A hobby brand needs a standard-size analog servo for radio-controlled cars, boats and aircraft. It sells under its own name and has the product built under contract, so a line that builds other goods must be able to assemble, adjust and test each unit in the same way. Buyers fit it in place of the servo they have. They use it for steering and control surfaces, where linkages jam and knock the output, and they notice free play at once.

It must drop into existing frames, take existing horns and plug into existing receivers. A horn and its screw come loose in the bag. Use is dry, indoors and out.

| Item | Target or limit |
|---|---|
| Volume | 100,000 a year |
| Stall torque at 6 V | 0.78 N m (8 kg cm) |
| Lasting torque | 0.26 N m |
| Speed at 6 V, unloaded | 400°/s |
| Travel, 1000 to 2000 µs pulses | at least 90° |
| Travel, 700 to 2100 µs pulses | at least 130°, never reaching a hard stop |
| Free play at the output | at most 1° |
| Supply | 4.8 to 6 V, at most 2 A |
| Command | one pulse every 20 ms, 1500 µs at neutral |
| Mass with horn | at most 65 g |
| Height without horn | at most 50 mm, of which 31 mm below the mounting face |
| Air temperature | −10 to 50 °C |
| Frame | opening 41.2 × 20.5 mm; four screws with rubber grommets on a 50 × 10 mm pattern |
| Horn fitting | 25-tooth V spline, 5.92 mm over the tips; M3 screw |
| Linkage | 1.5 mm wire or 1/16 inch clevis pins |
| Lead | at least 220 mm; three-way JR-pattern plug, 2.54 mm pitch, supply in the middle |

## Design

## What a jammed linkage does

The worst steady case is a stall at 0.78 N m against a rod close to the output. With the innermost horn hole at 7.4 mm, the rod pulls 780 / 7.4 = 105 N. The same stall loads the last gear mesh. Both forces end in the output bearings, and the body is only 20 mm wide. A knock can load the train harder, since the rotor's inertia resists it through the gears; that load must be worked out before release.

## A motor and a ratio that fit 20 mm

Walls of about 1 mm and their draft leave room for a 17 mm round motor. A brushed motor of that size that stalls at 1.6 A gives 4.2 mN m and runs at 16,700 rpm. At 249.6:1 this makes 0.786 N m and 401°/s, which is too little: the lead alone leaves 0.786 × 5.9 / 6 = 0.773 N m, and friction takes more than 1°/s.

Fewer turns of thicker wire raise torque and speed alike, by √(2 / 1.6) = 1.12 at a stall current of 2 A. The motor therefore stalls at 4.7 mN m, or 2.35 mN m an ampere, and runs at 18,700 rpm. The board holds it to 1.8 A, so that a stall loads the gears little more than the target asks.

- Torque: 1.8 × 2.35 mN m × 249.6 × 0.75 = 0.792 N m.
- Speed: 18,700 / 249.6 × 6 = 450°/s, before friction.

So the ratio is 249.6:1, and the train must keep 75% efficiency. Torque has almost no margin; friction may take 11% of the speed.

| Choice | Taken | Rejected | Why it loses |
|---|---|---|---|
| Reduction | Four spur stages | Three stages | About 6.3:1 each. A 10-tooth pinion then needs a 63-tooth wheel, 19.5 mm across at module 0.3, in an 18 mm room |
| Gear axes | Two pins, with gears 1 and 3 on the same one | A row with one pin per gear | The four centre distances add up to 38.4 mm, and half the motor and half the last wheel add 17 mm; the frame opening is 41.2 mm |
| Output support | Two ball bearings | Plain bushes | At friction 0.15, the bearing loads below cost about 0.1 N m of 0.78 |
| Case | Three mouldings, with the deck in the middle one | Tub and lid | Motor and gears load from opposite sides of the deck, so a tub needs the deck as an extra piece |
| Case material | Glass-filled PBT | Aluminium | A 14 g case gains about 11 g at equal walls, which takes 57 g to 68 g |

## Folding four stages over the motor

The stages are 10:52, 12:48 and 12:48 at module 0.3, then 11:33 at module 0.5. Centre distances are 9.3, 9.0, 9.0 and 11.1 mm. The pinions have a profile shift of +0.4, which removes nearly all undercut at 10 to 12 teeth.

The second pin stands almost above the motor shaft, 0.3 mm off its axis. It therefore needs a boss on a hood over the motor pinion. The second wheel is a cup that passes down round this hood and lifts its own pinion to the third wheel.

At 93% a mesh, the three compound gears carry 20, 76 and 281 mN m at stall. Tooth root stress is force / (face × module × form factor 0.3):

- First wheel: 2.6 N on 1.1 mm gives 26 MPa. Brass will do.
- Second wheel: 10.5 N on 1.8 mm gives 65 MPa. Brass will do.
- Third mesh: 42 N on 2.4 mm gives 194 MPa. This is above the roughly 140 MPa that brass bears repeatedly, so both gears are steel.
- Last mesh: 95 N on 4 mm at module 0.5 gives 158 MPa. Steel again.

The output gear is 17.3 mm across and clears the screw columns by about 0.2 mm, so a larger last wheel would not fit.

The centre pin presses on its upper seat with about 85 N. A 4 × 2 mm bronze bush spreads that to 11 MPa in the plastic. The second pin loads its upper seat with about 32 N on 2 × 1.8 mm, or 9 MPa, and needs no bush.

## Holding the output straight

The bearings are 5 × 9 × 3 mm in the deck and 6 × 10 × 3 mm in the gear cover, 14.6 mm apart. The rod pulls 8.6 mm above the upper one: 105 × 23.2 / 14.6 = 167 N. The tooth force adds 54 N, which makes 221 N. The lower bearing sees up to 109 N. The 5.92 mm spline passes through the 6 mm bore. The mounting tabs belong to the gear cover, so the upper bearing's load reaches the frame without crossing a seam.

Shaft and gear are separate pieces. A powder die forms the fine V spline, the flat and the potentiometer slot in sintered steel; the gear is hobbed alone and pressed onto a D-shaped seat. Steel in steel needs only 0.02 mm of press.

A 2 mm pin in the gear meets hollowed shoulders in the cover at 90° each way. A stall presses 780 / 5.6 = 139 N on 2 × 2.4 mm, or 29 MPa.

## Knowing where the output is

A 220° potentiometer sits under the deck on the output axis. Its 1.8 mm blade enters a 1.9 mm slot, where four ribs bite 0.03 mm each, so this joint adds no play. The pulse scale is 9.2 µs a degree. The board lies beside the motor, under the potentiometer, in space that nothing else uses.

## Pieces and how they are made

| Piece | Material | Process and what it asks |
|---|---|---|
| Gear cover, middle case, bottom cover | PBT-GF30 | Injection moulding: draft of 0.6° or more on deep faces, even walls |
| Strain relief | TPE | Injection moulding, side core for the lead |
| Horn | PA6 | Injection moulding, hub cored between ribs |
| Motor pinion, first and second wheels | Brass C360 | Turned and hobbed |
| Small pinions (2), large pinion, third wheel, output gear | 42CrMo4, quenched and tempered | Turned and hobbed; open ends for the hob |
| Output shaft | Sintered steel, yield above 300 MPa | Pressed in a die cut for its shrinkage, sintered, turned, tapped |
| Control board | FR4 | Placed and reflowed |
| Motor, potentiometer, bearings, bushes, pins, screws, lead | – | Bought |

Each compound gear is a wheel pressed onto its pinion's turned-down teeth, since a hob cannot run past a larger wheel beside the pinion. Keys in the wheel's bore enter between those teeth and carry the torque.

The seats in both mouldings are held to the centre pin's seat, which keeps each centre distance within 0.02 mm, and no bearing or bush seat may be wider than drawn. The moulds are corrected after the first shots until they hold this. Centres 0.06 mm too wide would add 0.044 mm a mesh, or 0.45° of free play in all, and wide seats would let bearings and bushes shift as well.

Centres this close take up only 0.015 mm of backlash, so the last two wheels are cut with 0.02 mm. With 0.04 mm the output would have 0.19° more free play.

## Lead and wires

The lead is 250 mm of 26 AWG. At 1.8 A it drops about 0.12 V there and back. The case squeezes the strain relief, and the relief squeezes the lead. The potentiometer's wires are 38 mm long, so the board can be soldered beside the case.

## Building it, and opening it again

1. Press the gear sets together and the motor pinion onto the motor; press bearings and bushes into the deck and gear cover.
2. Screw in the potentiometer and set the second pin.
3. Set gear 1 down 1.5 mm to one side, slide it under the second pin's boss, and drop the centre pin through it.
4. Push the output onto the blade, with the potentiometer backed from below. Bond in the motor.
5. Solder the board, then seat it with the strain relief; solder the motor.
6. Add gears 2 and 3, grease and the gear cover. Trim neutral.
7. Fit the bottom cover and drive four 30 mm screws from below. They reach 5.6 mm into the gear cover.

Four screws give access to the gears. The motor is bonded, so a burnt one costs the middle case as well.

## Against the brief

| Target | Verdict |
|---|---|
| 0.78 N m stall | Missed when warm, otherwise to be tested: 0.792 N m calculated at the board's limit of 1.8 A. The 3 Ω winding and the lead then take 1.8 × 3 + 0.12 = 5.5 V, which leaves 0.5 V for the bridge. A warm winding gives less: at 50 °C, its 3.35 Ω and the lead pass at most 1.75 A, or 0.77 N m, which is a miss. A stronger motor or a higher ratio must cover it, and the train's 75% must be measured |
| 0.26 N m lasting | To be tested: about 0.59 A and 1.0 W in the winding at standstill; in motion the no-load current adds to this, and the heat is still to be worked out |
| 400°/s | To be tested: 450°/s calculated, of which friction may take 11% |
| 90° for 1000 to 2000 µs | Met by calculation: 1000 / 9.2 = 109° |
| 130°, clear of the stops | To be tested: about 148°; 700 µs asks for 87°, but the controller's range ends at 82.5°, 7.5° short of the stop |
| 1° free play | To be tested: tooth backlash gives 0.23°; about 0.66° estimated with running play; centres 0.02 mm too wide add 0.15°, and seats 0.015 mm too wide for the second pin add 0.04°. That makes about 0.66 + 0.15 + 0.04 = 0.85° at the wide limit. The pilot run must show that the moulds hold such seats. Tooth thickness has no tolerance yet: 0.02 mm off the last two wheels adds 0.19° and breaks the limit, so one must be set |
| 2 A | To be tested: left alone, the motor would draw about 2 A in a stall, and up to about twice that for an instant when it reverses at full speed; the board's limit of 1.8 A must hold in both |
| 4.8 V supply, 20 ms pulses, neutral | To be tested; neutral is trimmed on each unit |
| 100,000 a year | To be tested in a pilot run |
| Same assembly, adjustment and test for each unit | Open: the order is given, but limits for the trim and the final test must still be written |
| 65 g | Met: the pieces add up to about 57 g with horn and screw |
| 50 mm and 31 mm | Met: 45.0 and 28.1 mm |
| −10 to 50 °C | Stall torque missed at 50 °C, as above; the rest to be tested |
| Frame | Screw pattern met at 50 × 10 mm. Body met, 0.25 mm clear each side. The soft relief stands out about 5 mm and must go in first; to be tested |
| Screw, linkage wire, plug, lead | Met: M3 × 6; 1.5 mm in 1.6 mm holes; three-way at 2.54 mm, supply in the middle; 250 mm, about 235 mm of it outside, for 220 mm |
| Spline | Nominal size met; the fit in existing horns is to be tested, since a sintered spline can vary by about 0.05 mm |
| 1/16 inch clevis pin | To be tested: 1.59 mm in a moulded 1.6 mm hole |

Trade-offs, not all settled:

- The upper bearing is at about its static rating in a stall at the innermost hole, and a knock there can dent it. This stays open: it needs a bearing with a higher rating.
- That stall puts nearly 70 MPa into the shaft at the spline's foot, which is high for sintered bronze. If it snaps, a model loses its steering, so the shaft is sintered steel that yields above 300 MPa. It still needs a test.
- Steel tooth flanks see an estimated 1,040 MPa at stall, so stalls must stay occasional. How many the flanks bear has yet to be calculated.
- At the board's limit, a stall puts 1.8² × 3 = 9.7 W into the motor, which overheats it in time. In a long stall the board therefore cuts the current to 0.6 A, enough for the lasting torque; how soon is to be tested.
- The seams have lips but no seals.

design.py (build123d, millimetres) builds the pieces and their assembly, and ends with product, the parts list, where each made piece names the folder of its shop programs. Its other words: bodies: what moves as one, the first standing still; joins: how the copies of a body hold; joints: a tree, each at 0 in the pose drawn; couples: gears, screws, belts and cables; cables: drawn only; order: each copy with the way it comes from, and how far; show: about six seconds of the product at work; beside: lies by the product; yearly: how many are made in a year; spec: the ratings, loads, sizes and flows of such a product; drives: what moves each axis; tolerances: datums, sizes and fits that matter, by piece. Part 1 of 2:

FILE: design.py
"""Standard-size analog servo, 8 kg cm: three-piece case, four metal spur stages, two ball bearings."""
from collections import namedtuple
from functools import cache
from math import acos, atan2, cos, hypot, pi, radians, sin, tan

from build123d import *


# ---- Case. The three mouldings share one frame; the servo stands on its screw heads.
LENGTH, WIDTH, HEIGHT, CORNER_R = 40.7, 20, 39.9, 0.9
BASE_Z, LOW_SEAM_Z, SEAM_Z, ROOF_Z = 1, 4.8, 26.1, 39.5
BOSS_Z = BASE_Z + HEIGHT
COVER_DRAFT, CASE_DRAFT, BASE_DRAFT, CORE_DRAFT, SHUT_DRAFT = 1.2, 0.8, 3, 0.6, 3.5
WALL, ROOF, DECK, FLOOR = 1, 1.2, 1.5, 1.1
LIP, LIP_H, LIP_PLAY = 0.85, 1, 0.1
CRUSH, CRUSH_R, CRUSH_X = 0.03, 0.4, 10  # six ribs on the deck's lip centre the gear cover without play
DECK_TOP = 25.3  # the deck lies sunk inside its lip
DECK_Z = DECK_TOP - DECK
SCREW_X, SCREW_Y, SCREW_D, SCREW_L = 18, 7.6, 2, 30
HEAD_D, HEAD_H, HEAD_RECESS, HEAD_RECESS_R = 3.4, 1.7, 0.7, 2.4
SCREW_HOLE, PILOT_D, PILOT_DEPTH, COLUMN_R = 2.3, 1.6, 7, 2

# ---- Mounting tabs: standard servo pattern, 50 x 10
TAB_SPAN, TAB_Z, TAB_T, TAB_ROOT_W, TAB_TIP_W, TAB_R = 55.2, 28.1, 2.4, 19.4, 19.1, 0.8
MOUNT_X, MOUNT_Y, MOUNT_D, MOUNT_SLOT = 25, 5, 4.8, 2.5
RIB_END, RIB_W, RIB_H, TAB_BLEND_R = 24.2, 1.4, 0.8, 0.4

# ---- Roof
ROOF_CHAMFER, SHELF_Z = 0.55, 35.5
BOSS_R, BOSS_FLANK, BOSS_EDGE_R, TAIL_X, TAIL_Y, TAIL_START = 8.3, 42, 0.5, -20, 5.6, -14.5
FACET_X, FACET_SKEW, FACET_RUN, FACET_R = 21.7, 30.5, 3.6, 3.5
RAMP_X, RAMP_END, RAMP_R, RAMP_HALF, RAMP_FLARE, RAMP_DRAFT = 11.2, 19.9, 8, 3.2, 10, 18
DIMPLE_X, DIMPLE_D, DIMPLE_DEPTH, PIP_D, PIT_D = 7, 2.3, 0.3, 1.1, 0.5

# ---- Gear train, 20 degree involutes, 249.6 : 1. The shift and the backlash are the wheel's
Stage = namedtuple("Stage", "module pinion wheel shift backlash")
STAGE_1 = Stage(0.3, 10, 52, -0.4, 0.06)
STAGE_2 = Stage(0.3, 12, 48, -0.4, 0.04)
STAGE_3 = Stage(0.3, 12, 48, -0.4, 0.02)  # the last two wheels make most of the free play
STAGE_4 = Stage(0.5, 11, 33, -0.2, 0.02)
PINION_SHIFT = 0.4


def centres(stage):
    return stage.module * ((stage.pinion + stage.wheel) / 2 + PINION_SHIFT + stage.shift)


def ratio(stage):
    return stage.wheel / stage.pinion


def pinion_of(stage):
    return dict(module=stage.module, teeth=stage.pinion, shift=PINION_SHIFT, backlash=0, pressure_angle=20)


def wheel_of(stage):
    return dict(module=stage.module, teeth=stage.wheel, shift=stage.shift, backlash=stage.backlash, pressure_angle=20)


def tip_d(gear):
    return gear["module"] * (gear["teeth"] + 2 + 2 * gear["shift"])


OUTPUT_X = -10.1
CENTRE_X = OUTPUT_X + centres(STAGE_4)
SECOND_X = CENTRE_X + centres(STAGE_2)
MOTOR_X = CENTRE_X + centres(STAGE_1)
PIN_D = 2
GEAR_BORE, PRESS, LEAD_IN = PIN_D + 0.02, 0.02, 0.15
CENTRE_PIN_L, SECOND_PIN_Z, SECOND_PIN_L, PIN_PLAY, PIN_END_ROOM = 15, 30.4, 8, 0.01, 0.2
BUSH_D, BUSH_L, BUSH_BOSS_D, LOWER_BUSH_Z, UPPER_BUSH_Z = 4, 2, 6.6, 23.5, 36.7  # at both ends of the centre pin
PIN_BOSS_D, UPPER_BOSS_Z, THRUST_RING_D, THRUST_RING_Z = 4.2, 36.8, 3.1, 36.6
END_PLAY, THRUST = 0.05, 0.1  # each pinion stands proud of its wheel as the thrust face
SMALL_SEAT_D, SMALL_SEAT_L, SMALL_FACE = 3.5, 1.2, 2.8  # pinion of gears 1 and 2
LARGE_SEAT_D, LARGE_SEAT_L, LARGE_FACE = 5.6, 2.5, 4.4  # pinion of gear 3
SMALL_CORE_D, LARGE_CORE_D, KEY_LEAD_IN, KEY_PLAY, KEY_TIP = 3.2, 5, 0.2, 0.01, 0.8  # toothed bores, tip in modules
WHEEL_2_FACE, CUP_D, CUP_BORE, CUP_H = 1.8, 10.2, 8.6, 6.3
MOTOR_PINION_Z, MOTOR_PINION_L, MOTOR_PINION_BORE = 24.9, 2.5, 1.45
GEAR_1_Z, GEAR_2_Z = LOWER_BUSH_Z + BUSH_L + END_PLAY, 32.45  # undersides of their pinions
GEAR_3_Z = GEAR_1_Z + SMALL_SEAT_L + SMALL_FACE + END_PLAY
GEAR_1_ROOM_D, GEAR_1_SLIDE = tip_d(wheel_of(STAGE_1)) + 0.5, 1.5
HOOD_R, HOOD_BORE_R, HOOD_Z, HOOD_T, GUSSET_H, GUSSET_T = 3.6, 2.8, 27.8, 1.4, 2.4, 1  # over the motor pinion

# ---- Output: 25T servo spline (Futaba pattern, V teeth, 5.92 over the tips) with an M3 horn screw
SPLINE_TEETH, SPLINE_D, SPLINE_ROOT_D, TIP_LAND, ROOT_LAND = 25, 5.92, 5.32, 0.12, 0.08
SPLINE_TOP, SPLINE_L, SPLINE_CHAMFER = 45, 3.7, 0.4
HORN_THREAD, HORN_PITCH, HORN_THREAD_L, HORN_DRILL_L = 3, 0.5, 5.5, 7  # depths
UPPER_BEARING, LOWER_BEARING = (6, 10, 3), (5, 9, 3)  # MR106 and MR95
UPPER_BEARING_Z, LOWER_BEARING_Z = 36.9, DECK_TOP - LOWER_BEARING[2]
BEARING_PRESS, BEARING_WALL, JOURNAL_PLAY, OUTPUT_END_PLAY, SHAFT_HOLE = 0.03, 1.2, 0.01, 0.2, 6.4
SHAFT_Z, COLLAR_Z, COLLAR_D, WAIST_D = LOWER_BEARING_Z + 0.1, UPPER_BEARING_Z - OUTPUT_END_PLAY, 6.7, 5.7
OUTPUT_Z, OUTPUT_FACE = GEAR_3_Z, 4
D_BORE, D_PRESS, D_FLAT, D_CORE, D_LEAD_IN, LEDGE_D, LEDGE_H = 7.8, 0.02, 3.45, 6.8, 0.65, 9, 1  # the output gear's seat
SLOT_L, SLOT_W, SLOT_DEPTH = 3.4, 1.9, 2.8
GRIP_BITE, GRIP_R, GRIP_L, GRIP_PITCH = 0.03, 0.2, 1.6, 1.1  # four ribs deep in the slot hold the potentiometer's blade without play
STOP_R, STOP_L, STOP_Z = 5.6, 6, 30.5
SHOULDER_T, SHOULDER_Y, SHOULDER_WRAP, BRACE_L, BRACE_T = 1.4, 5.15, 0.6, 4.6, 1.3
TRAVEL = 165

# ---- Motor and potentiometer
MOTOR_D, MOTOR_L, MOTOR_Z, MOTOR_CAP_D, MOTOR_CAP_H = 17, 16.5, 22.7, 15, 1.5
MOTOR_BOSS_D, MOTOR_BOSS_H, MOTOR_SHAFT_D, MOTOR_TAG_Y, MOTOR_TAG_H = 6, 1.2, 1.5, 5.2, 2
MOTOR_HOLE_D, MOTOR_HOLE_Y, PEG_D, PEG_H = 1.6, 5.5, 1.4, 0.8  # two pegs in the motor's face take its torque
MOTOR_END_Z, MOTOR_PLAY = MOTOR_Z - MOTOR_L - MOTOR_CAP_H, 0.04
POCKET_HALF, POCKET_END, CRADLE_Z = 8.75, -19.1, 12
POT_W, POT_H, POT_Z, POT_BUSH_D, POT_BUSH_H, POT_SHAFT_D, POT_BLADE = 11, 5, 21.3, 7, 0.7, 2.5, 1.8
POT_EAR_X, POT_EAR_T, POT_PIN_X, POT_PIN_PITCH, POT_PIN_L, POT_SCREW_L = 7.7, 1, -4.5, 2.5, 2, 5
POT_BASE_Z = POT_Z - POT_H

# ---- Seats that set the centre distances: x, diameter, mouth, floor.
CASE_SEATS = ((CENTRE_X, BUSH_D - PRESS, DECK_TOP, LOWER_BUSH_Z), (OUTPUT_X, LOWER_BEARING[1] - BEARING_PRESS, DECK_TOP, LOWER_BEARING_Z),
              (SECOND_X, PIN_D + PIN_PLAY, GEAR_2_Z - END_PLAY, SECOND_PIN_Z),
              (MOTOR_X, MOTOR_BOSS_D + MOTOR_PLAY, MOTOR_Z, MOTOR_Z + MOTOR_BOSS_H + 0.1))
COVER_SEATS = ((CENTRE_X, BUSH_D - PRESS, UPPER_BOSS_Z, UPPER_BUSH_Z + BUSH_L),
               (OUTPUT_X, UPPER_BEARING[1] - BEARING_PRESS, UPPER_BEARING_Z, UPPER_BEARING_Z + UPPER_BEARING[2]),
               (SECOND_X, PIN_D + PIN_PLAY, THRUST_RING_Z, SECOND_PIN_Z + SECOND_PIN_L + PIN_END_ROOM))
SEAT_POSITION = 0.04  # from the centre pin's seat, which every mesh shares
SEAT_BAND, PIN_SEAT_BAND = [-0.035, 0], [-0.015, 0.015]  # bearings and bushes never sit loose

# ---- Board
BOARD_Z, BOARD_T, BOARD_PLAY, BOARD_X0, BOARD_X1, BOARD_HALF = 8.2, 0.8, 0.2, -18.8, 1.4, 8.4
BOARD_NOTCH_X, BOARD_NOTCH_Y, LEDGE_XS, LEDGE_T, LEDGE_Y = -15.5, 5.1, (-13.5, -1), 0.9, 7.6
LEAD_PADS = {"signal": (-13.4, -2.2), "plus": (-13.4, 0), "ground": (-13.4, 2.2)}
POT_PADS = [(-17.2, k * POT_PIN_PITCH) for k in (-1, 0, 1)]
MOTOR_PADS = [(0.1, -2.9), (0.1, 2.9)]

# ---- Lead, strain relief and JR plug (2.54 pitch)
WIRE_D, WIRE_PITCH, LEAD_Z = 1.2, 1.25, 3.6
LEAD_SLOT, NOTCH_H = 1.05, 2.4  # the case squeezes the relief's neck, and the relief the lead
RELIEF_X, FLANGE, NECK, INNER_FLANGE = -20.2, (1.3, 6.8, 3.8), (2, 5.2, 2.7), (0.9, 6.8, 2.8)
NOSE_L, NOSE_ROOT, NOSE_TIP = 4, (6, 3), (5, 2.4)
PLUG_L, PLUG_W, PLUG_T, PLUG_PITCH, CONTACT_W, CONTACT_L = 14.3, 7.9, 2.7, 2.54, 1.7, 11

# ---- Four-arm horn, supplied loose
ARM_L, ARM_TIP_R, ARM_TAPER, ARM_T, ARM_BLEND_R = 18.9, 2.4, 9, 2.4, 2
ARM_HOLE_D, ARM_HOLE_R, ARM_HOLE_PITCH = 1.6, 7.4, 3  # for a 1/16 inch clevis pin or 1.5 wire
HUB_D, HUB_H, SOCKET_DEPTH, SOCKET_LEAD_IN, WELL_D, WELL_DEPTH = 9, 6.6, 3.4, 0.5, 5.8, 1.8
HORN_SCREW_L, HORN_HEAD_D, HORN_HEAD_H = 6, 5.5, 2  # JIS B 1111 pan head

UP = (Align.CENTER, Align.CENTER, Align.MIN)
DOWN = (Align.CENTER, Align.CENTER, Align.MAX)
SCREWS = [(i * SCREW_X, j * SCREW_Y) for i in (-1, 1) for j in (-1, 1)]
CASE_INSET = (SEAM_Z - LOW_SEAM_Z) * tan(radians(CASE_DRAFT))


def level(z):
    return Plane.XY.offset(z)


def polar(r, angle):
    return r * cos(angle), r * sin(angle)


def tooth_angle(r, module, teeth, shift, backlash, pressure_angle):
    """Half the angle that one involute tooth spans at a radius."""
    alpha, pitch = radians(pressure_angle), module * teeth / 2
    roll = acos(min(pitch * cos(alpha) / r, 1))
    thickness = module * (pi / 2 + 2 * shift * tan(alpha)) - backlash
    return thickness / (2 * pitch) + tan(alpha) - alpha - tan(roll) + roll


def tooth_outline(module, teeth, shift, backlash, pressure_angle):
    """All teeth of a spur gear, the first on +X; their tips run just past the turned blank."""
    alpha, pitch = radians(pressure_angle), module * teeth / 2
    base, root = pitch * cos(alpha), pitch - module * (1.25 - shift)
    top, foot = pitch + module * (1 + shift) + 0.01, max(base, root + 0.3 * module)

    def half(r):
        return tooth_angle(r, module, teeth, shift, backlash, pressure_angle)

    radii, edges = [foot + (top - foot) * (k / 4) ** 1.5 for k in range(5)], []
    for k in range(teeth):
        mid, step = 2 * pi * k / teeth, 2 * pi / teeth
        rising = [Vector(polar(r, mid - half(r))) for r in radii]
        falling = [Vector(polar(r, mid + half(r))) for r in reversed(radii)]
        gap = [falling[-1], polar(root, mid + step / 2), polar(foot, mid + step - half(foot))]
        edges += [Edge.make_spline(rising), Edge.make_three_point_arc(rising[-1], polar(top, mid), falling[0]),
                  Edge.make_spline(falling), Edge.make_three_point_arc(*gap)]
    return Face(Wire(edges))


def turned(profile):
    """A solid of revolution about Z from (radius, z) corners."""
    with BuildPart() as body:
        with BuildSketch(Plane.XZ):
            Polygon(*profile, align=None)
        revolve(axis=Axis.Z)
    return body.part


def drafted(plan, z0, z1, angle):
    """A plan at z0, extruded to z1 with walls that lean in by the angle."""
    way = Vector(0, 0, z1 - z0).normalized()
    with BuildPart() as body:
        with BuildSketch(level(z0)):
            add(plan)
        extrude(amount=abs(z1 - z0), dir=way)
        draft([f for f in body.faces() if abs(f.normal_at().Z) < 0.5], Plane((0, 0, z0), z_dir=way), angle)
    return body.part


def tooth_gaps(gear, z0, z1):
    """What the hob takes away between two heights."""
    with BuildPart() as gaps:
        with BuildSketch(level(z0)):
            Circle(tip_d(gear) / 2 + 1)
            add(tooth_outline(**gear), mode=Mode.SUBTRACT)
        extrude(amount=z1 - z0)
    return gaps.part


def serration(grow=0.0):
    """Section of the 25T servo spline, grown on its diameter; the first tooth lies on +X."""
    step, tip, root = 2 * pi / SPLINE_TEETH, (SPLINE_D + grow) / 2, (SPLINE_ROOT_D + grow) / 2
    land, foot = TIP_LAND / SPLINE_D, step / 2 - ROOT_LAND / SPLINE_ROOT_D
    tooth = ((root, -foot), (tip, -land), (tip, land), (root, foot))
    with BuildSketch() as section:
        Polygon(*[polar(r, k * step + angle) for k in range(SPLINE_TEETH) for r, angle in tooth], align=None)
    return section.sketch


def d_section(d, flat):
    """A round with one flat, on -X."""
    with BuildSketch() as section:
        Circle(d / 2)
        with Locations((-flat, 0)):
            Rectangle(d, d, align=(Align.MAX, Align.CENTER), mode=Mode.SUBTRACT)
    return section.sketch


# ================================================================ Case
def roof_cutters(inset):
    """The two slanted facets and the ramp between them; with an inset, the same for the room inside."""
    roof, shelf, high = ROOF_Z - inset, SHELF_Z - inset, ROOF_Z + 3
    cutters = []
    for side in (1, -1):
        outward = Vector(cos(radians(FACET_SKEW)), side * sin(radians(FACET_SKEW)))
        plane = Plane(Vector(FACET_X, 0) - outward * inset * 0.45, outward, outward.cross(Vector(0, 0, 1)))
        with BuildPart() as facet:
            with BuildSketch(plane) as section:
                Polygon((-10, high), (-10, roof), (-FACET_RUN, roof), (0, shelf), (10, shelf), (10, high), align=None)
                fillet(section.vertices().sort_by_distance((-FACET_RUN, roof))[0], FACET_R - inset)
            extrude(amount=20, both=True)
        cutters.append(facet.part)
    with BuildPart() as ramp:
        start, end = RAMP_X - inset / 5, LENGTH / 2 + 1
        with BuildSketch(Plane.XZ) as section:
            Polygon((5, high), (5, roof), (start, roof), (RAMP_END - inset / 5, shelf), (end, shelf), (end, high), align=None)
            fillet(section.vertices().sort_by_distance((start, roof))[0], RAMP_R - inset)
        extrude(amount=WIDTH / 2, both=True)
        with BuildSketch(mode=Mode.PRIVATE) as plan:
            half = lambda x: RAMP_HALF + inset + 0.15 + (x - RAMP_X) * tan(radians(RAMP_FLARE))
            Polygon((6, -half(6)), (end + 3, -half(end + 3)), (end + 3, half(end + 3)), (6, half(6)), align=None)
        add(drafted(plan.sketch, ROOF_Z + 0.5, shelf - 0.5, RAMP_DRAFT), mode=Mode.INTERSECT)
    return cutters + [ramp.part]


def output_boss():
    """The raised boss round the output; its tail runs down to the cable end."""
    reach = OUTPUT_X - TAIL_X
    touch = atan2(TAIL_Y, -reach) - acos(BOSS_R / hypot(reach, TAIL_Y))
    tx, ty = polar(BOSS_R, touch)
    far_x, far_y = -reach - 4 * sin(touch), TAIL_Y + 4 * cos(touch)
    with BuildPart() as boss:
        with BuildSketch(mode=Mode.PRIVATE) as plan:
            with BuildLine():
                ThreePointArc((tx, ty), (BOSS_R, 0), (tx, -ty))
                Polyline((tx, -ty), (far_x, -far_y), (far_x, far_y), (tx, ty))
            make_face()
        add(drafted(plan.sketch, ROOF_Z, BOSS_Z, BOSS_FLANK))
        fillet(boss.faces().sort_by(Axis.Z)[-1].edges().sort_by(Axis.X)[1:], BOSS_EDGE_R)
        with BuildSketch(Plane.XZ):
            with BuildLine():
                TangentArc((TAIL_START - OUTPUT_X, BOSS_Z), (-reach, ROOF_Z), tangent=(-1, 0))
                Polyline((-reach, ROOF_Z), (-reach, ROOF_Z - 1), (far_x - 1, ROOF_Z - 1), (far_x - 1, BOSS_Z + 1),
                         (TAIL_START - OUTPUT_X, BOSS_Z + 1), (TAIL_START - OUTPUT_X, BOSS_Z))
            make_face()
        extrude(amount=WIDTH, both=True, mode=Mode.SUBTRACT)
    return Pos(OUTPUT_X, 0) * boss.part


def case_plan(inset=0.0):
    with BuildSketch() as plan:
        RectangleRounded(LENGTH - 2 * inset, WIDTH - 2 * inset, CORNER_R - inset)
    return plan.sketch


def gear_room(inset=0.0):
    """Plan of the room in the gear cover, between its four screw bosses."""
    x, y, r = LENGTH / 2 - WALL - inset, WIDTH / 2 - WALL - inset, COLUMN_R + inset
    with BuildSketch() as plan:
        Rectangle(2 * x, 2 * y)
        with Locations(*[(sx + (sx > 0) * 6 - 3, sy + (sy > 0) * 6 - 3) for sx, sy in SCREWS]):
            RectangleRounded(6 + 2 * r, 6 + 2 * r, r, mode=Mode.SUBTRACT)
    return plan.sketch


def motor_room(inset=0.0):
    """Plan of the room in the middle case: round at the motor, with two screw columns at the cable end."""
    y, x, r = POCKET_HALF - inset, POCKET_END + inset, COLUMN_R + 0.1 + inset
    with BuildSketch() as plan:
        with BuildLine():
            ThreePointArc((MOTOR_X, -y), (MOTOR_X + y, 0), (MOTOR_X, y))
            Polyline((MOTOR_X, y), (x, y), (x, -y), (MOTOR_X, -y))
        make_face()
        with Locations((-SCREW_X - 3, SCREW_Y + 3), (-SCREW_X - 3, -SCREW_Y - 3)):
            RectangleRounded(6 + 2 * r, 6 + 2 * r, r - 1.1, mode=Mode.SUBTRACT)
    return plan.sketch


def post(x, y, d, z0, z1, draft=CORE_DRAFT):
    """A round boss of diameter d at its free end z1, widening toward its root z0."""
    root = d / 2 + abs(z1 - z0) * tan(radians(draft))
    return Pos(x, y) * turned([(0, z0), (root, z0), (d / 2, z1), (0, z1)])


def socket(x, y, d, mouth, floor, lead=0.2):
    """A blind seat with a lead-in at its mouth."""
    way = 1 if floor > mouth else -1
    return Pos(x, y) * turned([(0, mouth), (d / 2 + lead, mouth), (d / 2, mouth + way * 1.5 * lead), (d / 2, floor), (0, floor)])


def sockets(seats):
    return [socket(x, 0, d, mouth, floor) for x, d, mouth, floor in seats]


def rib(x0, x1, y0, y1, z0, z1):
    """A rib of that plan at its free end z1, widening toward its root z0."""
    grow = 2 * abs(z1 - z0) * tan(radians(CORE_DRAFT))
    with BuildSketch() as plan:
        with Locations(((x0 + x1) / 2, (y0 + y1) / 2)):
            Rectangle(abs(x1 - x0) + grow, abs(y1 - y0) + grow)
    return drafted(plan.sketch, z0, z1, CORE_DRAFT)


@cache
def make_gear_cover():
    inside_z = ROOF_Z - ROOF
    inner_cuts, outer_cuts, boss = roof_cutters(ROOF), roof_cutters(0), output_boss()
    with BuildPart() as room:
        add(drafted(gear_room(), SEAM_Z, inside_z, CORE_DRAFT))
        add(inner_cuts, mode=Mode.SUBTRACT)
        add(post(OUTPUT_X, 0, UPPER_BEARING[1] + 2 * BEARING_WALL, inside_z + 0.5, UPPER_BEARING_Z), mode=Mode.SUBTRACT)
        for x, d, z in ((CENTRE_X, BUSH_BOSS_D, UPPER_BOSS_Z), (SECOND_X, PIN_BOSS_D, UPPER_BOSS_Z), (SECOND_X, THRUST_RING_D, THRUST_RING_Z)):
            add(post(x, 0, d, inside_z + 0.5, z), mode=Mode.SUBTRACT)
        add(rib(OUTPUT_X + 6, SECOND_X, -0.45, 0.45, inside_z + 0.5, UPPER_BOSS_Z + 0.4), mode=Mode.SUBTRACT)
        # The stop pin beds in the hollows of two shoulders 180 degrees apart; a brace behind each takes the stall torque
        for side in (1, -1):
            with BuildSketch(mode=Mode.PRIVATE) as shoulder:
                with Locations((OUTPUT_X + PIN_D / 2 - SHOULDER_WRAP, side * SHOULDER_Y)):
                    corner = (Align.MIN, Align.MIN if side > 0 else Align.MAX)
                    Rectangle(SHOULDER_T, WIDTH / 2 - SHOULDER_Y, align=corner)
                    Rectangle(BRACE_L, BRACE_T, align=corner)
                with Locations((OUTPUT_X, side * STOP_R)):
                    Circle(PIN_D / 2 + 0.03, mode=Mode.SUBTRACT)
            add(drafted(shoulder.sketch, OUTPUT_Z + OUTPUT_FACE + 0.5, inside_z + 0.5, -CORE_DRAFT), mode=Mode.SUBTRACT)

    with BuildPart() as tab:
        root_x, tip_x = LENGTH / 2 - WALL / 2, TAB_SPAN / 2
        with BuildSketch(mode=Mode.PRIVATE) as plan:
            Polygon((root_x, -TAB_ROOT_W / 2), (tip_x, -TAB_TIP_W / 2), (tip_x, TAB_TIP_W / 2), (root_x, TAB_ROOT_W / 2), align=None)
            fillet(plan.vertices().group_by(Axis.X)[-1], TAB_R)
            with Locations((MOUNT_X, MOUNT_Y), (MOUNT_X, -MOUNT_Y)):
                Circle(MOUNT_D / 2, mode=Mode.SUBTRACT)
                Rectangle(MOUNT_D, MOUNT_SLOT, align=(Align.MIN, Align.CENTER), mode=Mode.SUBTRACT)
        add(drafted(plan.sketch, TAB_Z, TAB_Z + TAB_T, COVER_DRAFT))
        with BuildSketch(level(TAB_Z + TAB_T)) as plan:
            with Locations((root_x, 0)):
                Rectangle(RIB_END - root_x, RIB_W, align=(Align.MIN, Align.CENTER))
            fillet(plan.vertices().group_by(Axis.X)[-1], RIB_W * 0.4)
        extrude(amount=RIB_H, taper=5)
        fillet(tab.faces().sort_by(Axis.Z)[-1].edges().sort_by(Axis.X)[1:], 0.3)
        with BuildSketch(Plane.XZ):  # the blend between tab and end wall
            with Locations((LENGTH / 2 - (TAB_T + TAB_BLEND_R) * tan(radians(COVER_DRAFT)) + TAB_BLEND_R - 0.01, TAB_Z + TAB_T)):
                Rectangle(2 * TAB_BLEND_R, TAB_BLEND_R, align=(Align.MAX, Align.MIN))
                Circle(TAB_BLEND_R, align=(Align.CENTER, Align.MIN), mode=Mode.SUBTRACT)
        extrude(amount=WIDTH / 2 - CORNER_R, both=True)

    with BuildPart() as cover:
        with BuildSketch(mode=Mode.PRIVATE) as plan:
            Rectangle(LENGTH + 1, WIDTH)
        add(drafted(plan.sketch, TAB_Z, ROOF_Z, COVER_DRAFT))
        add(outer_cuts, mode=Mode.SUBTRACT)
        # The chamfer runs along both sides of the roof and down the facets to the shelves
        rim = [e for e in cover.edges() if e.center().Z > SHELF_Z + 0.5 and e.bounding_box().min.Z > SHELF_Z - 0.01
               and abs(e.center().Y) > WIDTH / 2 - 0.3]
        chamfer(rim, ROOF_CHAMFER)
        add(drafted(case_plan(), TAB_Z, ROOF_Z, COVER_DRAFT), mode=Mode.INTERSECT)
        with BuildSketch(level(SEAM_Z)):
            add(case_plan())
        extrude(amount=TAB_Z - SEAM_Z)
        chamfer(cover.faces().sort_by(Axis.Z)[0].edges(), 0.1)
        add(boss)
        with PolarLocations(0, 2):
            add(tab.part)
        dish, pip, floor = DIMPLE_D / 2, PIP_D / 2, -DIMPLE_DEPTH
        add(Pos(DIMPLE_X, 0, ROOF_Z) * turned([(0, 0), (dish, 0), (pip + 0.15, floor), (pip, floor), (pip - 0.1, floor / 3),
                                               (PIT_D / 2, floor / 3), (0, floor)]), mode=Mode.SUBTRACT)
        add(room.part, mode=Mode.SUBTRACT)
        # Seats for the upper bearing, the upper bush, the second pin and the case screws
        add(sockets(COVER_SEATS), mode=Mode.SUBTRACT)
        with Locations((OUTPUT_X, 0, UPPER_BEARING_Z + UPPER_BEARING[2])):
            Cylinder(UPPER_BEARING[1] / 2 - 0.8, 0.15, align=UP, mode=Mode.SUBTRACT)
            Cylinder(SHAFT_HOLE / 2, ROOF, align=UP, mode=Mode.SUBTRACT)
        for x, y in SCREWS:
            add(socket(x, y, PILOT_D, SEAM_Z, SEAM_Z + PILOT_DEPTH, 0.25), mode=Mode.SUBTRACT)
    return cover.part


def hood_bore(top):
    """The tapered room for the motor pinion, from the underside of the deck up."""
    return post(MOTOR_X, 0, 2 * (HOOD_BORE_R - (top - DECK_Z) * tan(radians(SHUT_DRAFT))), DECK_Z, top, SHUT_DRAFT)


@cache
def make_middle_case():
    with BuildPart() as room:
        add(drafted(motor_room(), LOW_SEAM_Z, DECK_Z, CORE_DRAFT))
        # Motor cradle
        lean = (DECK_Z - CRADLE_Z) * tan(radians(CORE_DRAFT))
        inner, outer = MOTOR_D / 2 + 0.04, MOTOR_D / 2 + 0.94 + 2 * lean
        (ix, iy), (ox, oy) = polar(inner, radians(118)), polar(outer, radians(135))
        with BuildSketch(mode=Mode.PRIVATE) as cradle:
            with BuildLine():
                ThreePointArc((ix, iy), (-inner, 0), (ix, -iy))
                Polyline((ix, -iy), (ix, -WIDTH / 2), (ox, -WIDTH / 2), (ox, -oy))
                ThreePointArc((ox, -oy), (-outer, 0), (ox, oy))
                Polyline((ox, oy), (ox, WIDTH / 2), (ix, WIDTH / 2), (ix, iy))
            make_face()
        add(Pos(MOTOR_X, 0) * drafted(cradle.sketch, DECK_Z, CRADLE_Z, CORE_DRAFT), mode=Mode.SUBTRACT)
        for boss in ((MOTOR_X, 0, MOTOR_BOSS_D + 2.6, DECK_Z, MOTOR_Z), (CENTRE_X, 0, BUSH_BOSS_D, DECK_Z, MOTOR_Z),
                     (OUTPUT_X, 0, LOWER_BEARING[1] + 2 * BEARING_WALL, DECK_Z, POT_Z), (OUTPUT_X + POT_EAR_X, 0, 4, DECK_Z, POT_BASE_Z + POT_EAR_T)):
            add(post(*boss), mode=Mode.SUBTRACT)
        for side in (1, -1):
            add(rib(MOTOR_X - 0.8, MOTOR_X + 0.8, side * 4, side * WIDTH / 2, DECK_Z, MOTOR_Z), mode=Mode.SUBTRACT)
            add(post(MOTOR_X, side * MOTOR_HOLE_Y, PEG_D - 0.2, MOTOR_Z, MOTOR_Z - PEG_H, 7), mode=Mode.SUBTRACT)
            add(rib(OUTPUT_X - 0.5, OUTPUT_X + 0.5, side * (POT_W / 2 + 0.15), side * WIDTH / 2, DECK_Z, POT_Z - 3), mode=Mode.SUBTRACT)
            for x in LEDGE_XS:
                add(rib(x - LEDGE_T / 2, x + LEDGE_T / 2, side * LEDGE_Y, side * WIDTH / 2, DECK_Z, BOARD_Z + BOARD_T), mode=Mode.SUBTRACT)

    with BuildPart() as case:
        add(drafted(case_plan(), SEAM_Z, LOW_SEAM_Z, CASE_DRAFT))
        # Lip, sunk deck and hood
        with BuildSketch(level(SEAM_Z)):
            add(gear_room(LIP_PLAY))
        extrude(amount=LIP_H)
        chamfer(case.faces().sort_by(Axis.Z)[-1].edges(), 0.15)
        crush_rib = turned([(0, 0), (CRUSH_R, 0), (CRUSH_R, LIP_H / 2), (0.1, LIP_H - 0.1), (0, LIP_H - 0.1)])
        x, y = (size / 2 - WALL + CRUSH - CRUSH_R for size in (LENGTH, WIDTH))
        with Locations((x, 0, SEAM_Z), (-x, 0, SEAM_Z), *[(i * CRUSH_X, j * y, SEAM_Z) for i in (1, -1) for j in (1, -1)]):
            add(crush_rib)
        add(drafted(gear_room(LIP_PLAY + LIP), SEAM_Z + LIP_H, DECK_TOP, CORE_DRAFT), mode=Mode.SUBTRACT)
        add(post(MOTOR_X, 0, 2 * HOOD_R, DECK_TOP, HOOD_Z + HOOD_T))
        # Gear 1 is set down in this nest and pushed to its end, under the second pin's boss, where it lies over its bush
        with BuildSketch(mode=Mode.PRIVATE) as nest:
            with Locations((CENTRE_X - GEAR_1_SLIDE / 2, 0)):
                SlotCenterToCenter(GEAR_1_SLIDE, GEAR_1_ROOM_D)
        add(drafted(nest.sketch, DECK_TOP, HOOD_Z + HOOD_T, -CORE_DRAFT), mode=Mode.SUBTRACT)
        add(post(SECOND_X, 0, PIN_BOSS_D, HOOD_Z, GEAR_2_Z - END_PLAY))
        with BuildSketch(Plane.YZ.offset(MOTOR_X)):
            with Locations((0, HOOD_Z + HOOD_T)):
                foot, top = HOOD_R - 0.1, PIN_BOSS_D / 2 - 0.3
                Polygon((-foot, 0), (foot, 0), (top, GUSSET_H), (-top, GUSSET_H), align=None)
        extrude(amount=GUSSET_T / 2, both=True)
        add(room.part, mode=Mode.SUBTRACT)
        # Seats and passages
        add(sockets(CASE_SEATS), mode=Mode.SUBTRACT)
        add(hood_bore(HOOD_Z), mode=Mode.SUBTRACT)
        add(socket(OUTPUT_X, 0, POT_BUSH_D + 0.05, POT_Z, LOWER_BEARING_Z), mode=Mode.SUBTRACT)
        add(socket(OUTPUT_X + POT_EAR_X, 0, PILOT_D, POT_BASE_Z + POT_EAR_T, POT_BASE_Z + POT_SCREW_L + 1.3, 0.25), mode=Mode.SUBTRACT)
        for x, y in SCREWS:
            for end in (LOW_SEAM_Z, SEAM_Z):
                add(post(x, y, SCREW_HOLE - 0.1, end, (LOW_SEAM_Z + SEAM_Z) / 2), mode=Mode.SUBTRACT)
    return case.part


@cache
def make_bottom_cover():
    floor_z = BASE_Z + FLOOR
    with BuildPart() as cover:
        add(drafted(case_plan(CASE_INSET), LOW_SEAM_Z, BASE_Z, BASE_DRAFT))
        fillet(cover.faces().sort_by(Axis.Z)[0].edges(), 0.4)
        chamfer(cover.faces().sort_by(Axis.Z)[-1].edges(), 0.1)
        # Corner recesses for the screw heads
        with BuildSketch(level(BASE_Z)):
            with Locations(*[(x + (x > 0) * 6 - 3, y + (y > 0) * 6 - 3) for x, y in SCREWS]):
                RectangleRounded(6 + 2 * HEAD_RECESS_R, 6 + 2 * HEAD_RECESS_R, HEAD_RECESS_R)
        extrude(amount=HEAD_RECESS, taper=BASE_DRAFT, mode=Mode.SUBTRACT)
        # Lip, room, board posts and motor stop
        with BuildSketch(level(LOW_SEAM_Z)):
            add(motor_room(LIP_PLAY))
        extrude(amount=LIP_H)
        chamfer(cover.faces().sort_by(Axis.Z)[-1].edges(), 0.15)
        add(drafted(motor_room(LIP_PLAY + LIP), LOW_SEAM_Z + LIP_H, floor_z, CORE_DRAFT), mode=Mode.SUBTRACT)
        for side in (1, -1):
            for x in LEDGE_XS:
                add(rib(x - LEDGE_T / 2, x + LEDGE_T / 2, side * (LEDGE_Y - 0.1), side * (BOARD_HALF + 0.05), floor_z, BOARD_Z - BOARD_PLAY))
        add(rib(MOTOR_X + 4, MOTOR_X + POCKET_HALF - 0.5, -0.45, 0.45, floor_z, MOTOR_END_Z - 0.2))
        with Locations((RELIEF_X - 1, 0, LEAD_Z - NOTCH_H / 2)):
            Box(NECK[0] + 2, NECK[1], 2 * NOTCH_H, align=(Align.MIN, Align.CENTER, Align.MIN), mode=Mode.SUBTRACT)
        with Locations(*[(x, y, BASE_Z) for x, y in SCREWS]):
            Cylinder(SCREW_HOLE / 2, LOW_SEAM_Z - BASE_Z, align=UP, mode=Mode.SUBTRACT)
    return cover.part


def make_strain_relief():
    """Along X; the outer face of the case is at x = 0."""
    with BuildPart() as relief:
        with BuildSketch(Plane.YZ.offset(-FLANGE[0])):
            RectangleRounded(*NOSE_ROOT, 0.4)
        with BuildSketch(Plane.YZ.offset(-FLANGE[0] - NOSE_L)):
            RectangleRounded(*NOSE_TIP, 0.4)
        loft()
        x = -FLANGE[0]
        for length, width, height in (FLANGE, NECK, INNER_FLANGE):  # neck and inner flange
            with BuildSketch(Plane.YZ.offset(x)):
                RectangleRounded(width, height, 0.3)
            extrude(amount=length)
            x += length
        with BuildSketch(Plane.YZ):
            SlotCenterToCenter(2 * WIRE_PITCH, LEAD_SLOT)
        extrude(amount=2 * NOSE_L, both=True, mode=Mode.SUBTRACT)
    return relief.part


# ================================================================ Gears but for the spline
def bore_profile(d, z0, z1, lead=LEAD_IN):
    """A bore with a lead-in at each end, from the top down."""
    return [(d / 2 + lead, z1), (d / 2, z1 - lead), (d / 2, z0 + lead), (d / 2 + lead, z0)]


def pinion_blank(stage, seat_d, seat_l, face):
    """One end is turned down to stub teeth, which press into the wheel's toothed bore."""
    seat, tip, top = (seat_d + PRESS) / 2, tip_d(pinion_of(stage)) / 2, seat_l + face
    return [(seat - 0.1, 0), (seat, 0.3), (seat, seat_l), (tip, seat_l), (tip, top - LEAD_IN), (tip - LEAD_IN, top)] + bore_profile(GEAR_BORE, 0, top, 0.1)


def toothed_bore(stage, core_d, seat_d, turn):
    """Corners of a broached bore whose keys enter between a pinion's stub teeth and carry the torque."""
    gear, core, seat, step = pinion_of(stage), core_d / 2, seat_d / 2, 2 * pi / stage.pinion
    foot, top = step / 2 - KEY_TIP * stage.module / core_d, tooth_angle(seat, **gear) + KEY_PLAY / seat
    groove = ((core, -foot), (seat, -top), (seat, 0), (seat, top), (core, foot))
    return [polar(r, radians(turn) + k * step + angle) for k in range(stage.pinion) for r, angle in groove]


def hobbed(profile, gear, z0, z1, bore=None):
    with BuildPart() as part:
        add(turned(profile))
        add(tooth_gaps(gear, z0, z1), mode=Mode.SUBTRACT)
        if bore:
            with BuildSketch():
                Polygon(*bore, align=None)
            extrude(amount=max(z for _, z in profile), mode=Mode.SUBTRACT)
    return part.part


HALF_TOOTH = 180 / STAGE_2.pinion
SMALL_BORE = toothed_bore(STAGE_2, SMALL_CORE_D, SMALL_SEAT_D, HALF_TOOTH)
LARGE_BORE = toothed_bore(STAGE_4, LARGE_CORE_D, LARGE_SEAT_D, 0)
SMALL_PINION_L, LARGE_PINION_L = SMALL_SEAT_L + SMALL_FACE, LARGE_SEAT_L + LARGE_FACE
SMALL_HUB_L, WHEEL_3_FACE = SMALL_SEAT_L - THRUST, LARGE_SEAT_L - THRUST


def make_small_pinion():
    return hobbed(pinion_blank(STAGE_2, SMALL_SEAT_D, SMALL_SEAT_L, SMALL_FACE), pinion_of(STAGE_2), 0, SMALL_PINION_L)


def make_large_pinion():
    return hobbed(pinion_blank(STAGE_4, LARGE_SEAT_D, LARGE_SEAT_L, LARGE_FACE), pinion_of(STAGE_4), 0, LARGE_PINION_L)


def make_motor_pinion():
    tip, top = tip_d(pinion_of(STAGE_1)) / 2, MOTOR_PINION_L
    profile = [(tip - LEAD_IN, 0), (tip, LEAD_IN), (tip, top - LEAD_IN), (tip - LEAD_IN, top)] + bore_profile(MOTOR_PINION_BORE, 0, top)
    return hobbed(profile, pinion_of(STAGE_1), 0, top)


def plain_wheel(stage, face, core_d, bore):
    tip = tip_d(wheel_of(stage)) / 2
    return hobbed([(tip, 0), (tip, face)] + bore_profile(core_d, 0, face, KEY_LEAD_IN), wheel_of(stage), 0, face, bore)


def make_first_wheel():
    return plain_wheel(STAGE_1, SMALL_HUB_L, SMALL_CORE_D, SMALL_BORE)


def make_second_wheel():
    """A cup that covers the hood of the deck and lifts its pinion to the third wheel."""
    tip, cup, ceiling = tip_d(wheel_of(STAGE_2)) / 2, CUP_D / 2, CUP_H - SMALL_HUB_L
    profile = [(tip, 0), (tip, WHEEL_2_FACE), (cup, WHEEL_2_FACE), (cup, CUP_H - 0.3), (cup - 0.3, CUP_H),
               *bore_profile(SMALL_CORE_D, ceiling, CUP_H, KEY_LEAD_IN), (CUP_BORE / 2, ceiling), (CUP_BORE / 2, LEAD_IN), (CUP_BORE / 2 + LEAD_IN, 0)]
    return hobbed(profile, wheel_of(STAGE_2), 0, WHEEL_2_FACE, SMALL_BORE)


def make_third_wheel():
    return plain_wheel(STAGE_3, WHEEL_3_FACE, LARGE_CORE_D, LARGE_BORE)


STOP_HOLE = PIN_D - PRESS


def make_output_gear():
    """Its D bore is pressed onto the output shaft."""
    tip = tip_d(wheel_of(STAGE_4)) / 2
    with BuildPart() as gear:
        add(turned([(tip - LEAD_IN, 0), (tip, LEAD_IN), (tip, OUTPUT_FACE - LEAD_IN), (tip - LEAD_IN, OUTPUT_FACE),
                    *bore_profile(D_CORE, 0, OUTPUT_FACE, D_LEAD_IN)]))
        add(tooth_gaps(wheel_of(STAGE_4), 0, OUTPUT_FACE), mode=Mode.SUBTRACT)
        extrude(d_section(D_BORE, D_FLAT), amount=OUTPUT_FACE, mode=Mode.SUBTRACT)
        with Locations((-STOP_R, 0, OUTPUT_FACE)):
            CounterSinkHole(STOP_HOLE / 2, STOP_HOLE / 2 + LEAD_IN, OUTPUT_FACE, 90)
    return gear.part


SHAFT_L = SPLINE_TOP - SHAFT_Z
LOWER_JOURNAL, UPPER_JOURNAL, GEAR_SEAT = LOWER_BEARING[0] - JOURNAL_PLAY, UPPER_BEARING[0] - JOURNAL_PLAY, D_BORE + D_PRESS
WAIST_H, SEAT_H, COLLAR_H = DECK_TOP - SHAFT_Z, OUTPUT_Z - SHAFT_Z, COLLAR_Z - SHAFT_Z
SEAT_TOP = SEAT_H + OUTPUT_FACE


def shaft_blank(facing=0.0):
    """The spline, the flat and the slot for the potentiometer's blade are formed in a powder die, since no hob here cuts
    V teeth so fine; the powder is steel, since bronze is weak at the spline's foot"""
    foot, root = SHAFT_L - SPLINE_L, SPLINE_ROOT_D / 2 - 0.02
    with BuildPart() as blank:
        extrude(d_section(LEDGE_D, D_FLAT + D_PRESS / 2), amount=foot - 0.5)
        add(turned([(0, foot - 0.5), (root + 0.5, foot - 0.5), (root, foot), (0, foot)]))  # the flutes run out on this cone
        with BuildSketch(level(foot - 0.5)):
            add(serration())
        extrude(amount=SPLINE_L + 0.5 + facing)
        with BuildSketch():
            SlotOverall(SLOT_L, SLOT_W)
        extrude(amount=SLOT_DEPTH, mode=Mode.SUBTRACT)
        with BuildSketch(level(SLOT_DEPTH)):
            with GridLocations(GRIP_PITCH, POT_BLADE + 2 * (GRIP_R - GRIP_BITE), 2, 2):
                Circle(GRIP_R)
        extrude(amount=-GRIP_L)
    return blank.part


def make_output_shaft():
    lower, waist, ledge, seat, collar, upper = (d / 2 for d in (LOWER_JOURNAL, WAIST_D, LEDGE_D + 1, GEAR_SEAT, COLLAR_D, UPPER_JOURNAL))
    thread_z, drill_z, core = SHAFT_L - HORN_THREAD_L, SHAFT_L - HORN_DRILL_L, (HORN_THREAD - HORN_PITCH) / 2
    with BuildPart() as shaft:
        add(shaft_blank())
        add(turned([
            (0, 0), (lower - 0.3, 0), (lower, 0.3), (lower, WAIST_H), (waist, WAIST_H), (waist, SEAT_H - LEDGE_H), (ledge, SEAT_H - LEDGE_H),
            (ledge, SEAT_H), (seat, SEAT_H), (seat, SEAT_TOP - 0.3), (seat - 0.1, SEAT_TOP), (collar, SEAT_TOP), (collar, COLLAR_H), (upper, COLLAR_H),
            (upper, SHAFT_L - SPLINE_CHAMFER), (upper - SPLINE_CHAMFER, SHAFT_L),
            (HORN_THREAD / 2 + LEAD_IN, SHAFT_L), (HORN_THREAD / 2, SHAFT_L - LEAD_IN), (HORN_THREAD / 2, thread_z),
            (core, thread_z), (core, drill_z), (0, drill_z - core * tan(radians(31)))]), mode=Mode.INTERSECT)
    return shaft.part


# ================================================================ Board and horn
def board_outline():
    x0, x1, y, nx, ny = BOARD_X0, BOARD_X1, BOARD_HALF, BOARD_NOTCH_X, BOARD_NOTCH_Y
    half = [(x1, y), (nx, y), (nx, ny + 1), (nx - 1, ny), (x0, ny)]
    return half + [(px, -py) for px, py in reversed(half)]


WIRE_HOLE = 0.8


def make_control_board():
    with BuildPart() as board:
        with BuildSketch():
            Polygon(*board_outline(), align=None)
            with Locations(*LEAD_PADS.values(), *POT_PADS, *MOTOR_PADS):
                Circle(WIRE_HOLE / 2, mode=Mode.SUBTRACT)
        extrude(amount=BOARD_T)
    return board.part


def make_horn():
    """The hub stands on z = 0; its socket is a push fit on the 25T servo spline."""
    arms_z = HUB_H - ARM_T
    with BuildPart() as horn:
        with BuildSketch(mode=Mode.PRIVATE) as plan:
            with BuildSketch(mode=Mode.PRIVATE) as arm:
                with BuildLine():
                    tip_x, lean = ARM_L - ARM_TIP_R, radians(ARM_TAPER)
                    side = (tip_x + ARM_TIP_R * sin(lean), ARM_TIP_R * cos(lean))
                    root = side[1] + side[0] * tan(lean)
                    ThreePointArc((side[0], -side[1]), (ARM_L, 0), side)
                    Polyline(side, (0, root), (0, -root), (side[0], -side[1]))
                make_face()
            with PolarLocations(0, 4):
                add(arm.sketch)
            fillet(plan.vertices().sort_by_distance((0, 0))[:4], ARM_BLEND_R)
        add(drafted(plan.sketch, arms_z, HUB_H, COVER_DRAFT))
        fillet(horn.faces().sort_by(Axis.Z)[-1].edges(), 0.3)
        add(post(0, 0, HUB_D, arms_z, 0, COVER_DRAFT))
        extrude(serration(-PRESS), amount=SOCKET_DEPTH, mode=Mode.SUBTRACT)
        Cone(SPLINE_ROOT_D / 2 - 0.05 + SOCKET_LEAD_IN, SPLINE_ROOT_D / 2 - 0.05, SOCKET_LEAD_IN, align=UP, mode=Mode.SUBTRACT)
        Cylinder(HORN_THREAD / 2 + 0.1, HUB_H, align=UP, mode=Mode.SUBTRACT)
        with BuildSketch(level(HUB_H)):  # the hub is cored between eight ribs
            Circle(HUB_D / 2 + 0.1)
            Circle(WELL_D / 2 + 0.7, mode=Mode.SUBTRACT)
            with PolarLocations(0, 4, 22.5, 180):
                Rectangle(2 * HUB_D, 0.7, mode=Mode.SUBTRACT)
        extrude(amount=-1, mode=Mode.SUBTRACT)
        with Locations((0, 0, HUB_H)):
            Cylinder(WELL_D / 2, WELL_DEPTH, align=DOWN, mode=Mode.SUBTRACT)
            for k in range(4):
                with PolarLocations(ARM_HOLE_R + k * ARM_HOLE_PITCH, 4):
                    CounterSinkHole(ARM_HOLE_D / 2, ARM_HOLE_D / 2 + 0.1, ARM_T, 60)
    return horn.part


# ================================================================ Bought parts
def make_screw(d, length, head_d, head_h):
    """Pan head with a cross recess."""
    with BuildPart() as screw:
        Cylinder(head_d / 2, head_h, align=UP)
        fillet(screw.edges().sort_by(Axis.Z)[-1], head_h * 0.5)
        Cylinder(d / 2, length, align=DOWN)
        chamfer(screw.edges().sort_by(Axis.Z)[0], d * 0.2)
        for angle in (0, 90):
            with BuildSketch(Plane.XZ.rotated((0, 0, angle))):
                Polygon((-head_d * 0.3, head_h), (-d * 0.15, head_h * 0.25), (d * 0.15, head_h * 0.25), (head_d * 0.3, head_h), align=None)
            extrude(amount=d / 8, both=True, mode=Mode.SUBTRACT)
    return screw.part


def make_pin(length):
    with BuildPart() as pin:
        Cylinder(PIN_D / 2, length, align=UP)
        chamfer(pin.edges().filter_by(GeomType.CIRCLE), 0.2)
    return pin.part


def make_bush():
    r = BUSH_D / 2
    return turned([(r - 0.1, 0), (r, 0.1), (r, BUSH_L - 0.1), (r - 0.1, BUSH_L)] + bore_profile(PIN_D + PIN_PLAY, 0, BUSH_L, 0.1))


def make_inner_ring(bore, outside, width):
    land = bore / 2 + (outside - bore) * 0.15
    return turned([(land, 0), (land, width)] + bore_profile(bore, 0, width, 0.1))


def make_outer_ring(bore, outside, width):
    """With its balls and shields."""
    land, ring, r = bore / 2 + (outside - bore) * 0.15 + 0.03, outside / 2 - (outside - bore) * 0.14, outside / 2
    return turned([(ring, 0), (r - 0.1, 0), (r, 0.1), (r, width - 0.1), (r - 0.1, width), (ring, width),
                   (ring, width - 0.2), (land, width - 0.2), (land, 0.2), (ring, 0.2)])


ARMATURE_D, ARMATURE_Z, ARMATURE_L, COMMUTATOR_D = 11.4, -12, 9, 3.4

def make_motor():
    """Can, magnets and brush cap."""
    end = -MOTOR_L - MOTOR_CAP_H
    with BuildPart() as motor:
        Cylinder(MOTOR_D / 2, MOTOR_L, align=DOWN)
        fillet(motor.edges().sort_by(Axis.Z)[-1], 0.6)
        Cylinder(MOTOR_BOSS_D / 2, MOTOR_BOSS_H, align=UP)
        Cylinder(MOTOR_CAP_D / 2, -end, align=DOWN)
        with Locations((0, 0, end)):
            Cylinder(2.5, 1.2, align=DOWN)
            with Locations((0, MOTOR_TAG_Y), (0, -MOTOR_TAG_Y)):
                Box(0.3, 1.8, MOTOR_TAG_H, align=DOWN)
        with Locations((0, MOTOR_HOLE_Y), (0, -MOTOR_HOLE_Y)):
            Cylinder(MOTOR_HOLE_D / 2, 1, align=DOWN, mode=Mode.SUBTRACT)
        can, gap, shaft = MOTOR_D / 2 - 0.6, ARMATURE_D / 2 + 0.25, MOTOR_SHAFT_D / 2 + 0.015
        add(turned([(0, MOTOR_BOSS_H), (shaft, MOTOR_BOSS_H), (shaft, -0.8), (can, -0.8), (can, -2), (gap, -2), (gap, -13), (can, -13),
                    (can, 0.6 - MOTOR_L), (shaft, 0.6 - MOTOR_L), (shaft, end - 0.6), (0, end - 0.6)]), mode=Mode.SUBTRACT)
    return motor.part


def make_motor_rotor():
    """Shaft, three-pole armature and commutator."""
    end, top = -MOTOR_L - MOTOR_CAP_H - 0.5, MOTOR_PINION_Z + MOTOR_PINION_L - MOTOR_Z
    with BuildPart() as rotor:
        with BuildSketch(level(ARMATURE_Z)):
            Circle(ARMATURE_D / 2)
            with PolarLocations(ARMATURE_D / 2, 3):
                Rectangle(4, 1.2, mode=Mode.SUBTRACT)
        extrude(amount=ARMATURE_L)
        shaft, collar = MOTOR_SHAFT_D / 2, COMMUTATOR_D / 2
        add(turned([(0, end), (shaft, end), (shaft, 0.7 - MOTOR_L), (collar, 0.7 - MOTOR_L), (collar, ARMATURE_Z - 1.2), (3.6, ARMATURE_Z - 1.2),
                    (3.6, ARMATURE_Z + ARMATURE_L + 1.2), (collar, ARMATURE_Z + ARMATURE_L + 1.2), (collar, -0.9), (shaft, -0.9),
                    (shaft, top - 0.2), (shaft - 0.2, top), (0, top)]))
    return rotor.part


def make_potentiometer():
    """The face that seats under the deck is at z = 0."""
    with BuildPart() as pot:
        with BuildSketch():
            RectangleRounded(POT_W, POT_W, 1.2)
        extrude(amount=-POT_H)
        Cylinder(POT_BUSH_D / 2, POT_BUSH_H, align=UP)
        with BuildSketch(level(-POT_H)):
            with Locations((POT_EAR_X - 2, 0)):
                SlotCenterToCenter(4, 4.2)
            with Locations((POT_EAR_X, 0)):
                Circle(SCREW_HOLE / 2, mode=Mode.SUBTRACT)
        extrude(amount=POT_EAR_T)
        with Locations((POT_PIN_X, 0, -POT_H)):
            with GridLocations(0, POT_PIN_PITCH, 1, 3):
                Box(0.3, 0.9, POT_PIN_L, align=DOWN)
        with Locations((0, 0, 1 - POT_H)):
            Cylinder(POT_SHAFT_D / 2 + 0.02, POT_H + POT_BUSH_H, align=UP, mode=Mode.SUBTRACT)
            Cylinder(4.1, 2.2, align=UP, mode=Mode.SUBTRACT)
    return pot.part


def make_potentiometer_shaft():
    """With its wiper disc."""
    blade_z = SHAFT_Z - POT_Z - 0.3
    with BuildPart() as shaft:
        with Locations((0, 0, 1.05 - POT_H)):
            Cylinder(4, 2.1, align=UP)
            Cylinder(POT_SHAFT_D / 2, blade_z + POT_H - 1.05, align=UP)
        with BuildSketch(level(blade_z)):
            Circle(POT_SHAFT_D / 2)
            Rectangle(POT_SHAFT_D, POT_BLADE, mode=Mode.INTERSECT)
        extrude(amount=SLOT_DEPTH)
        chamfer(shaft.faces().sort_by(Axis.Z)[-1].edges(), 0.3)
    return shaft.part


def make_plug():
    """JR servo plug; the wires enter at x = 0."""
    with BuildPart() as plug:
        Box(PLUG_L, PLUG_W, PLUG_T, align=(Align.MIN, Align.CENTER, Align.MIN))
        chamfer(plug.edges().filter_by(Axis.X).group_by(Axis.Z)[0], 0.4)
        with Locations((2.5, -PLUG_W / 2, PLUG_T - 1)):  # keying rib
            Box(5, 1.4, 1)
        with GridLocations(0, PLUG_PITCH, 1, 3):
            with Locations((0, 0, PLUG_T / 2)):
                Box(PLUG_L - 1, CONTACT_W, CONTACT_W, align=(Align.MIN, Align.CENTER, Align.CENTER), mode=Mode.SUBTRACT)
                Box(PLUG_L, 1, 1, align=(Align.MIN, Align.CENTER, Align.CENTER), mode=Mode.SUBTRACT)
            with Locations((6.5, 0, PLUG_T)):  # latch windows
                Box(3.5, 1.1, PLUG_T - CONTACT_W + 0.2, mode=Mode.SUBTRACT)
    return plug.part


def make_contact():
    with BuildPart() as contact:
        with BuildSketch(Plane.YZ):
            Rectangle(CONTACT_W, CONTACT_W)
            Rectangle(CONTACT_W - 0.45, CONTACT_W - 0.45, mode=Mode.SUBTRACT)
        extrude(amount=CONTACT_L)
    return contact.part


# ================================================================ Wiring
LOOP_X, LOOP_R, LOOP_IN = -90, 23, 4.5
PLUG_X, PLUG_Y = LOOP_X - 4, 27.5
HORN_AT, HORN_SCREW_AT = (-88, -17.5), (-100, -17.5)


def lead_core(k, pad):
    """One core of the 250 mm ribbon: from its pad through the strain relief, round the coil, into its contact."""
    y, z, inner = k * WIRE_PITCH, WIRE_D / 2 + 0.05, LOOP_R - LOOP_IN
    return [((*pad, BOARD_Z), (0, 0, -1)), ((RELIEF_X + NECK[0] + INNER_FLANGE[0], y, LEAD_Z), (-1, 0, 0)),
            ((RELIEF_X - FLANGE[0] - NOSE_L, y, LEAD_Z), (-1, 0, 0)), ((-52, y + 0.6, LEAD_Z - 0.3), (-1, 0, -0.05)),
            ((LOOP_X, y, z), (-1, 0, 0)), ((LOOP_X - LOOP_R + y, LOOP_R, z), (0, 1, 0)), ((LOOP_X, 2 * LOOP_R - y, z), (1, 0, 0)),
            ((LOOP_X + inner - y, LOOP_R + LOOP_IN, z), (0, -1, 0)), ((LOOP_X, 2 * LOOP_IN + y, z), (-1, 0, 0)),
            ((LOOP_X - inner + LOOP_IN + y, inner, z), (0, 1, 0)),
            *[((x, PLUG_Y - k * PLUG_PITCH, PLUG_T / 2), (1, 0, 0)) for x in (PLUG_X, PLUG_X + 4)]]


SLACK_X, SLACK_R, SLACK_PITCH, SLACK_BEND = -6, 3.9, 0.9, 2.6


def pot_wire(k, x, y):
    """38 mm, so that the board is soldered beside the case; the slack then lies in a loop under the potentiometer."""
    r, pin_x, low = SLACK_R - k * SLACK_PITCH, OUTPUT_X + POT_PIN_X, BOARD_Z + BOARD_T + SLACK_BEND
    high = low + SLACK_PITCH
    return [((x, y, BOARD_Z + BOARD_T), (0, 0, 1)), ((x + SLACK_BEND, y, low), (1, 0, 0)), ((SLACK_X, -r, low), (1, 0, 0)),
            ((SLACK_X + r, 0, (low + high) / 2), (0, 1, 0.1)), ((SLACK_X, r, high), (-1, 0, 0)),
            ((pin_x + 0.5 + SLACK_BEND, -y, high), (-1, 0, 0)), ((pin_x + 0.5, -y, high + SLACK_BEND), (0, 0, 1))]


def motor_wire(side, x, y):
    """Down from the board and round the motor's rear bearing to its tag."""
    z = MOTOR_END_Z - 1.2
    return [((x, y, BOARD_Z), (0, 0, -1)), ((x + 3.4, y + side * 1.2, z), (1, side * 0.35, 0)), ((MOTOR_X - 0.15, side * MOTOR_TAG_Y, z), (1, 0, 0))]


def cable(d, colour, way):
    return {"d": d, "finish": colour + " plastic", "through": [["case", list(p), list(v)] for p, v in way]}


if __name__ == "__main__":
    small_pinion, case_screw, contact = make_small_pinion(), make_screw(SCREW_D, SCREW_L, HEAD_D, HEAD_H), make_contact()
    bush = make_bush()
    plug_place = Location((PLUG_X, PLUG_Y, 0))
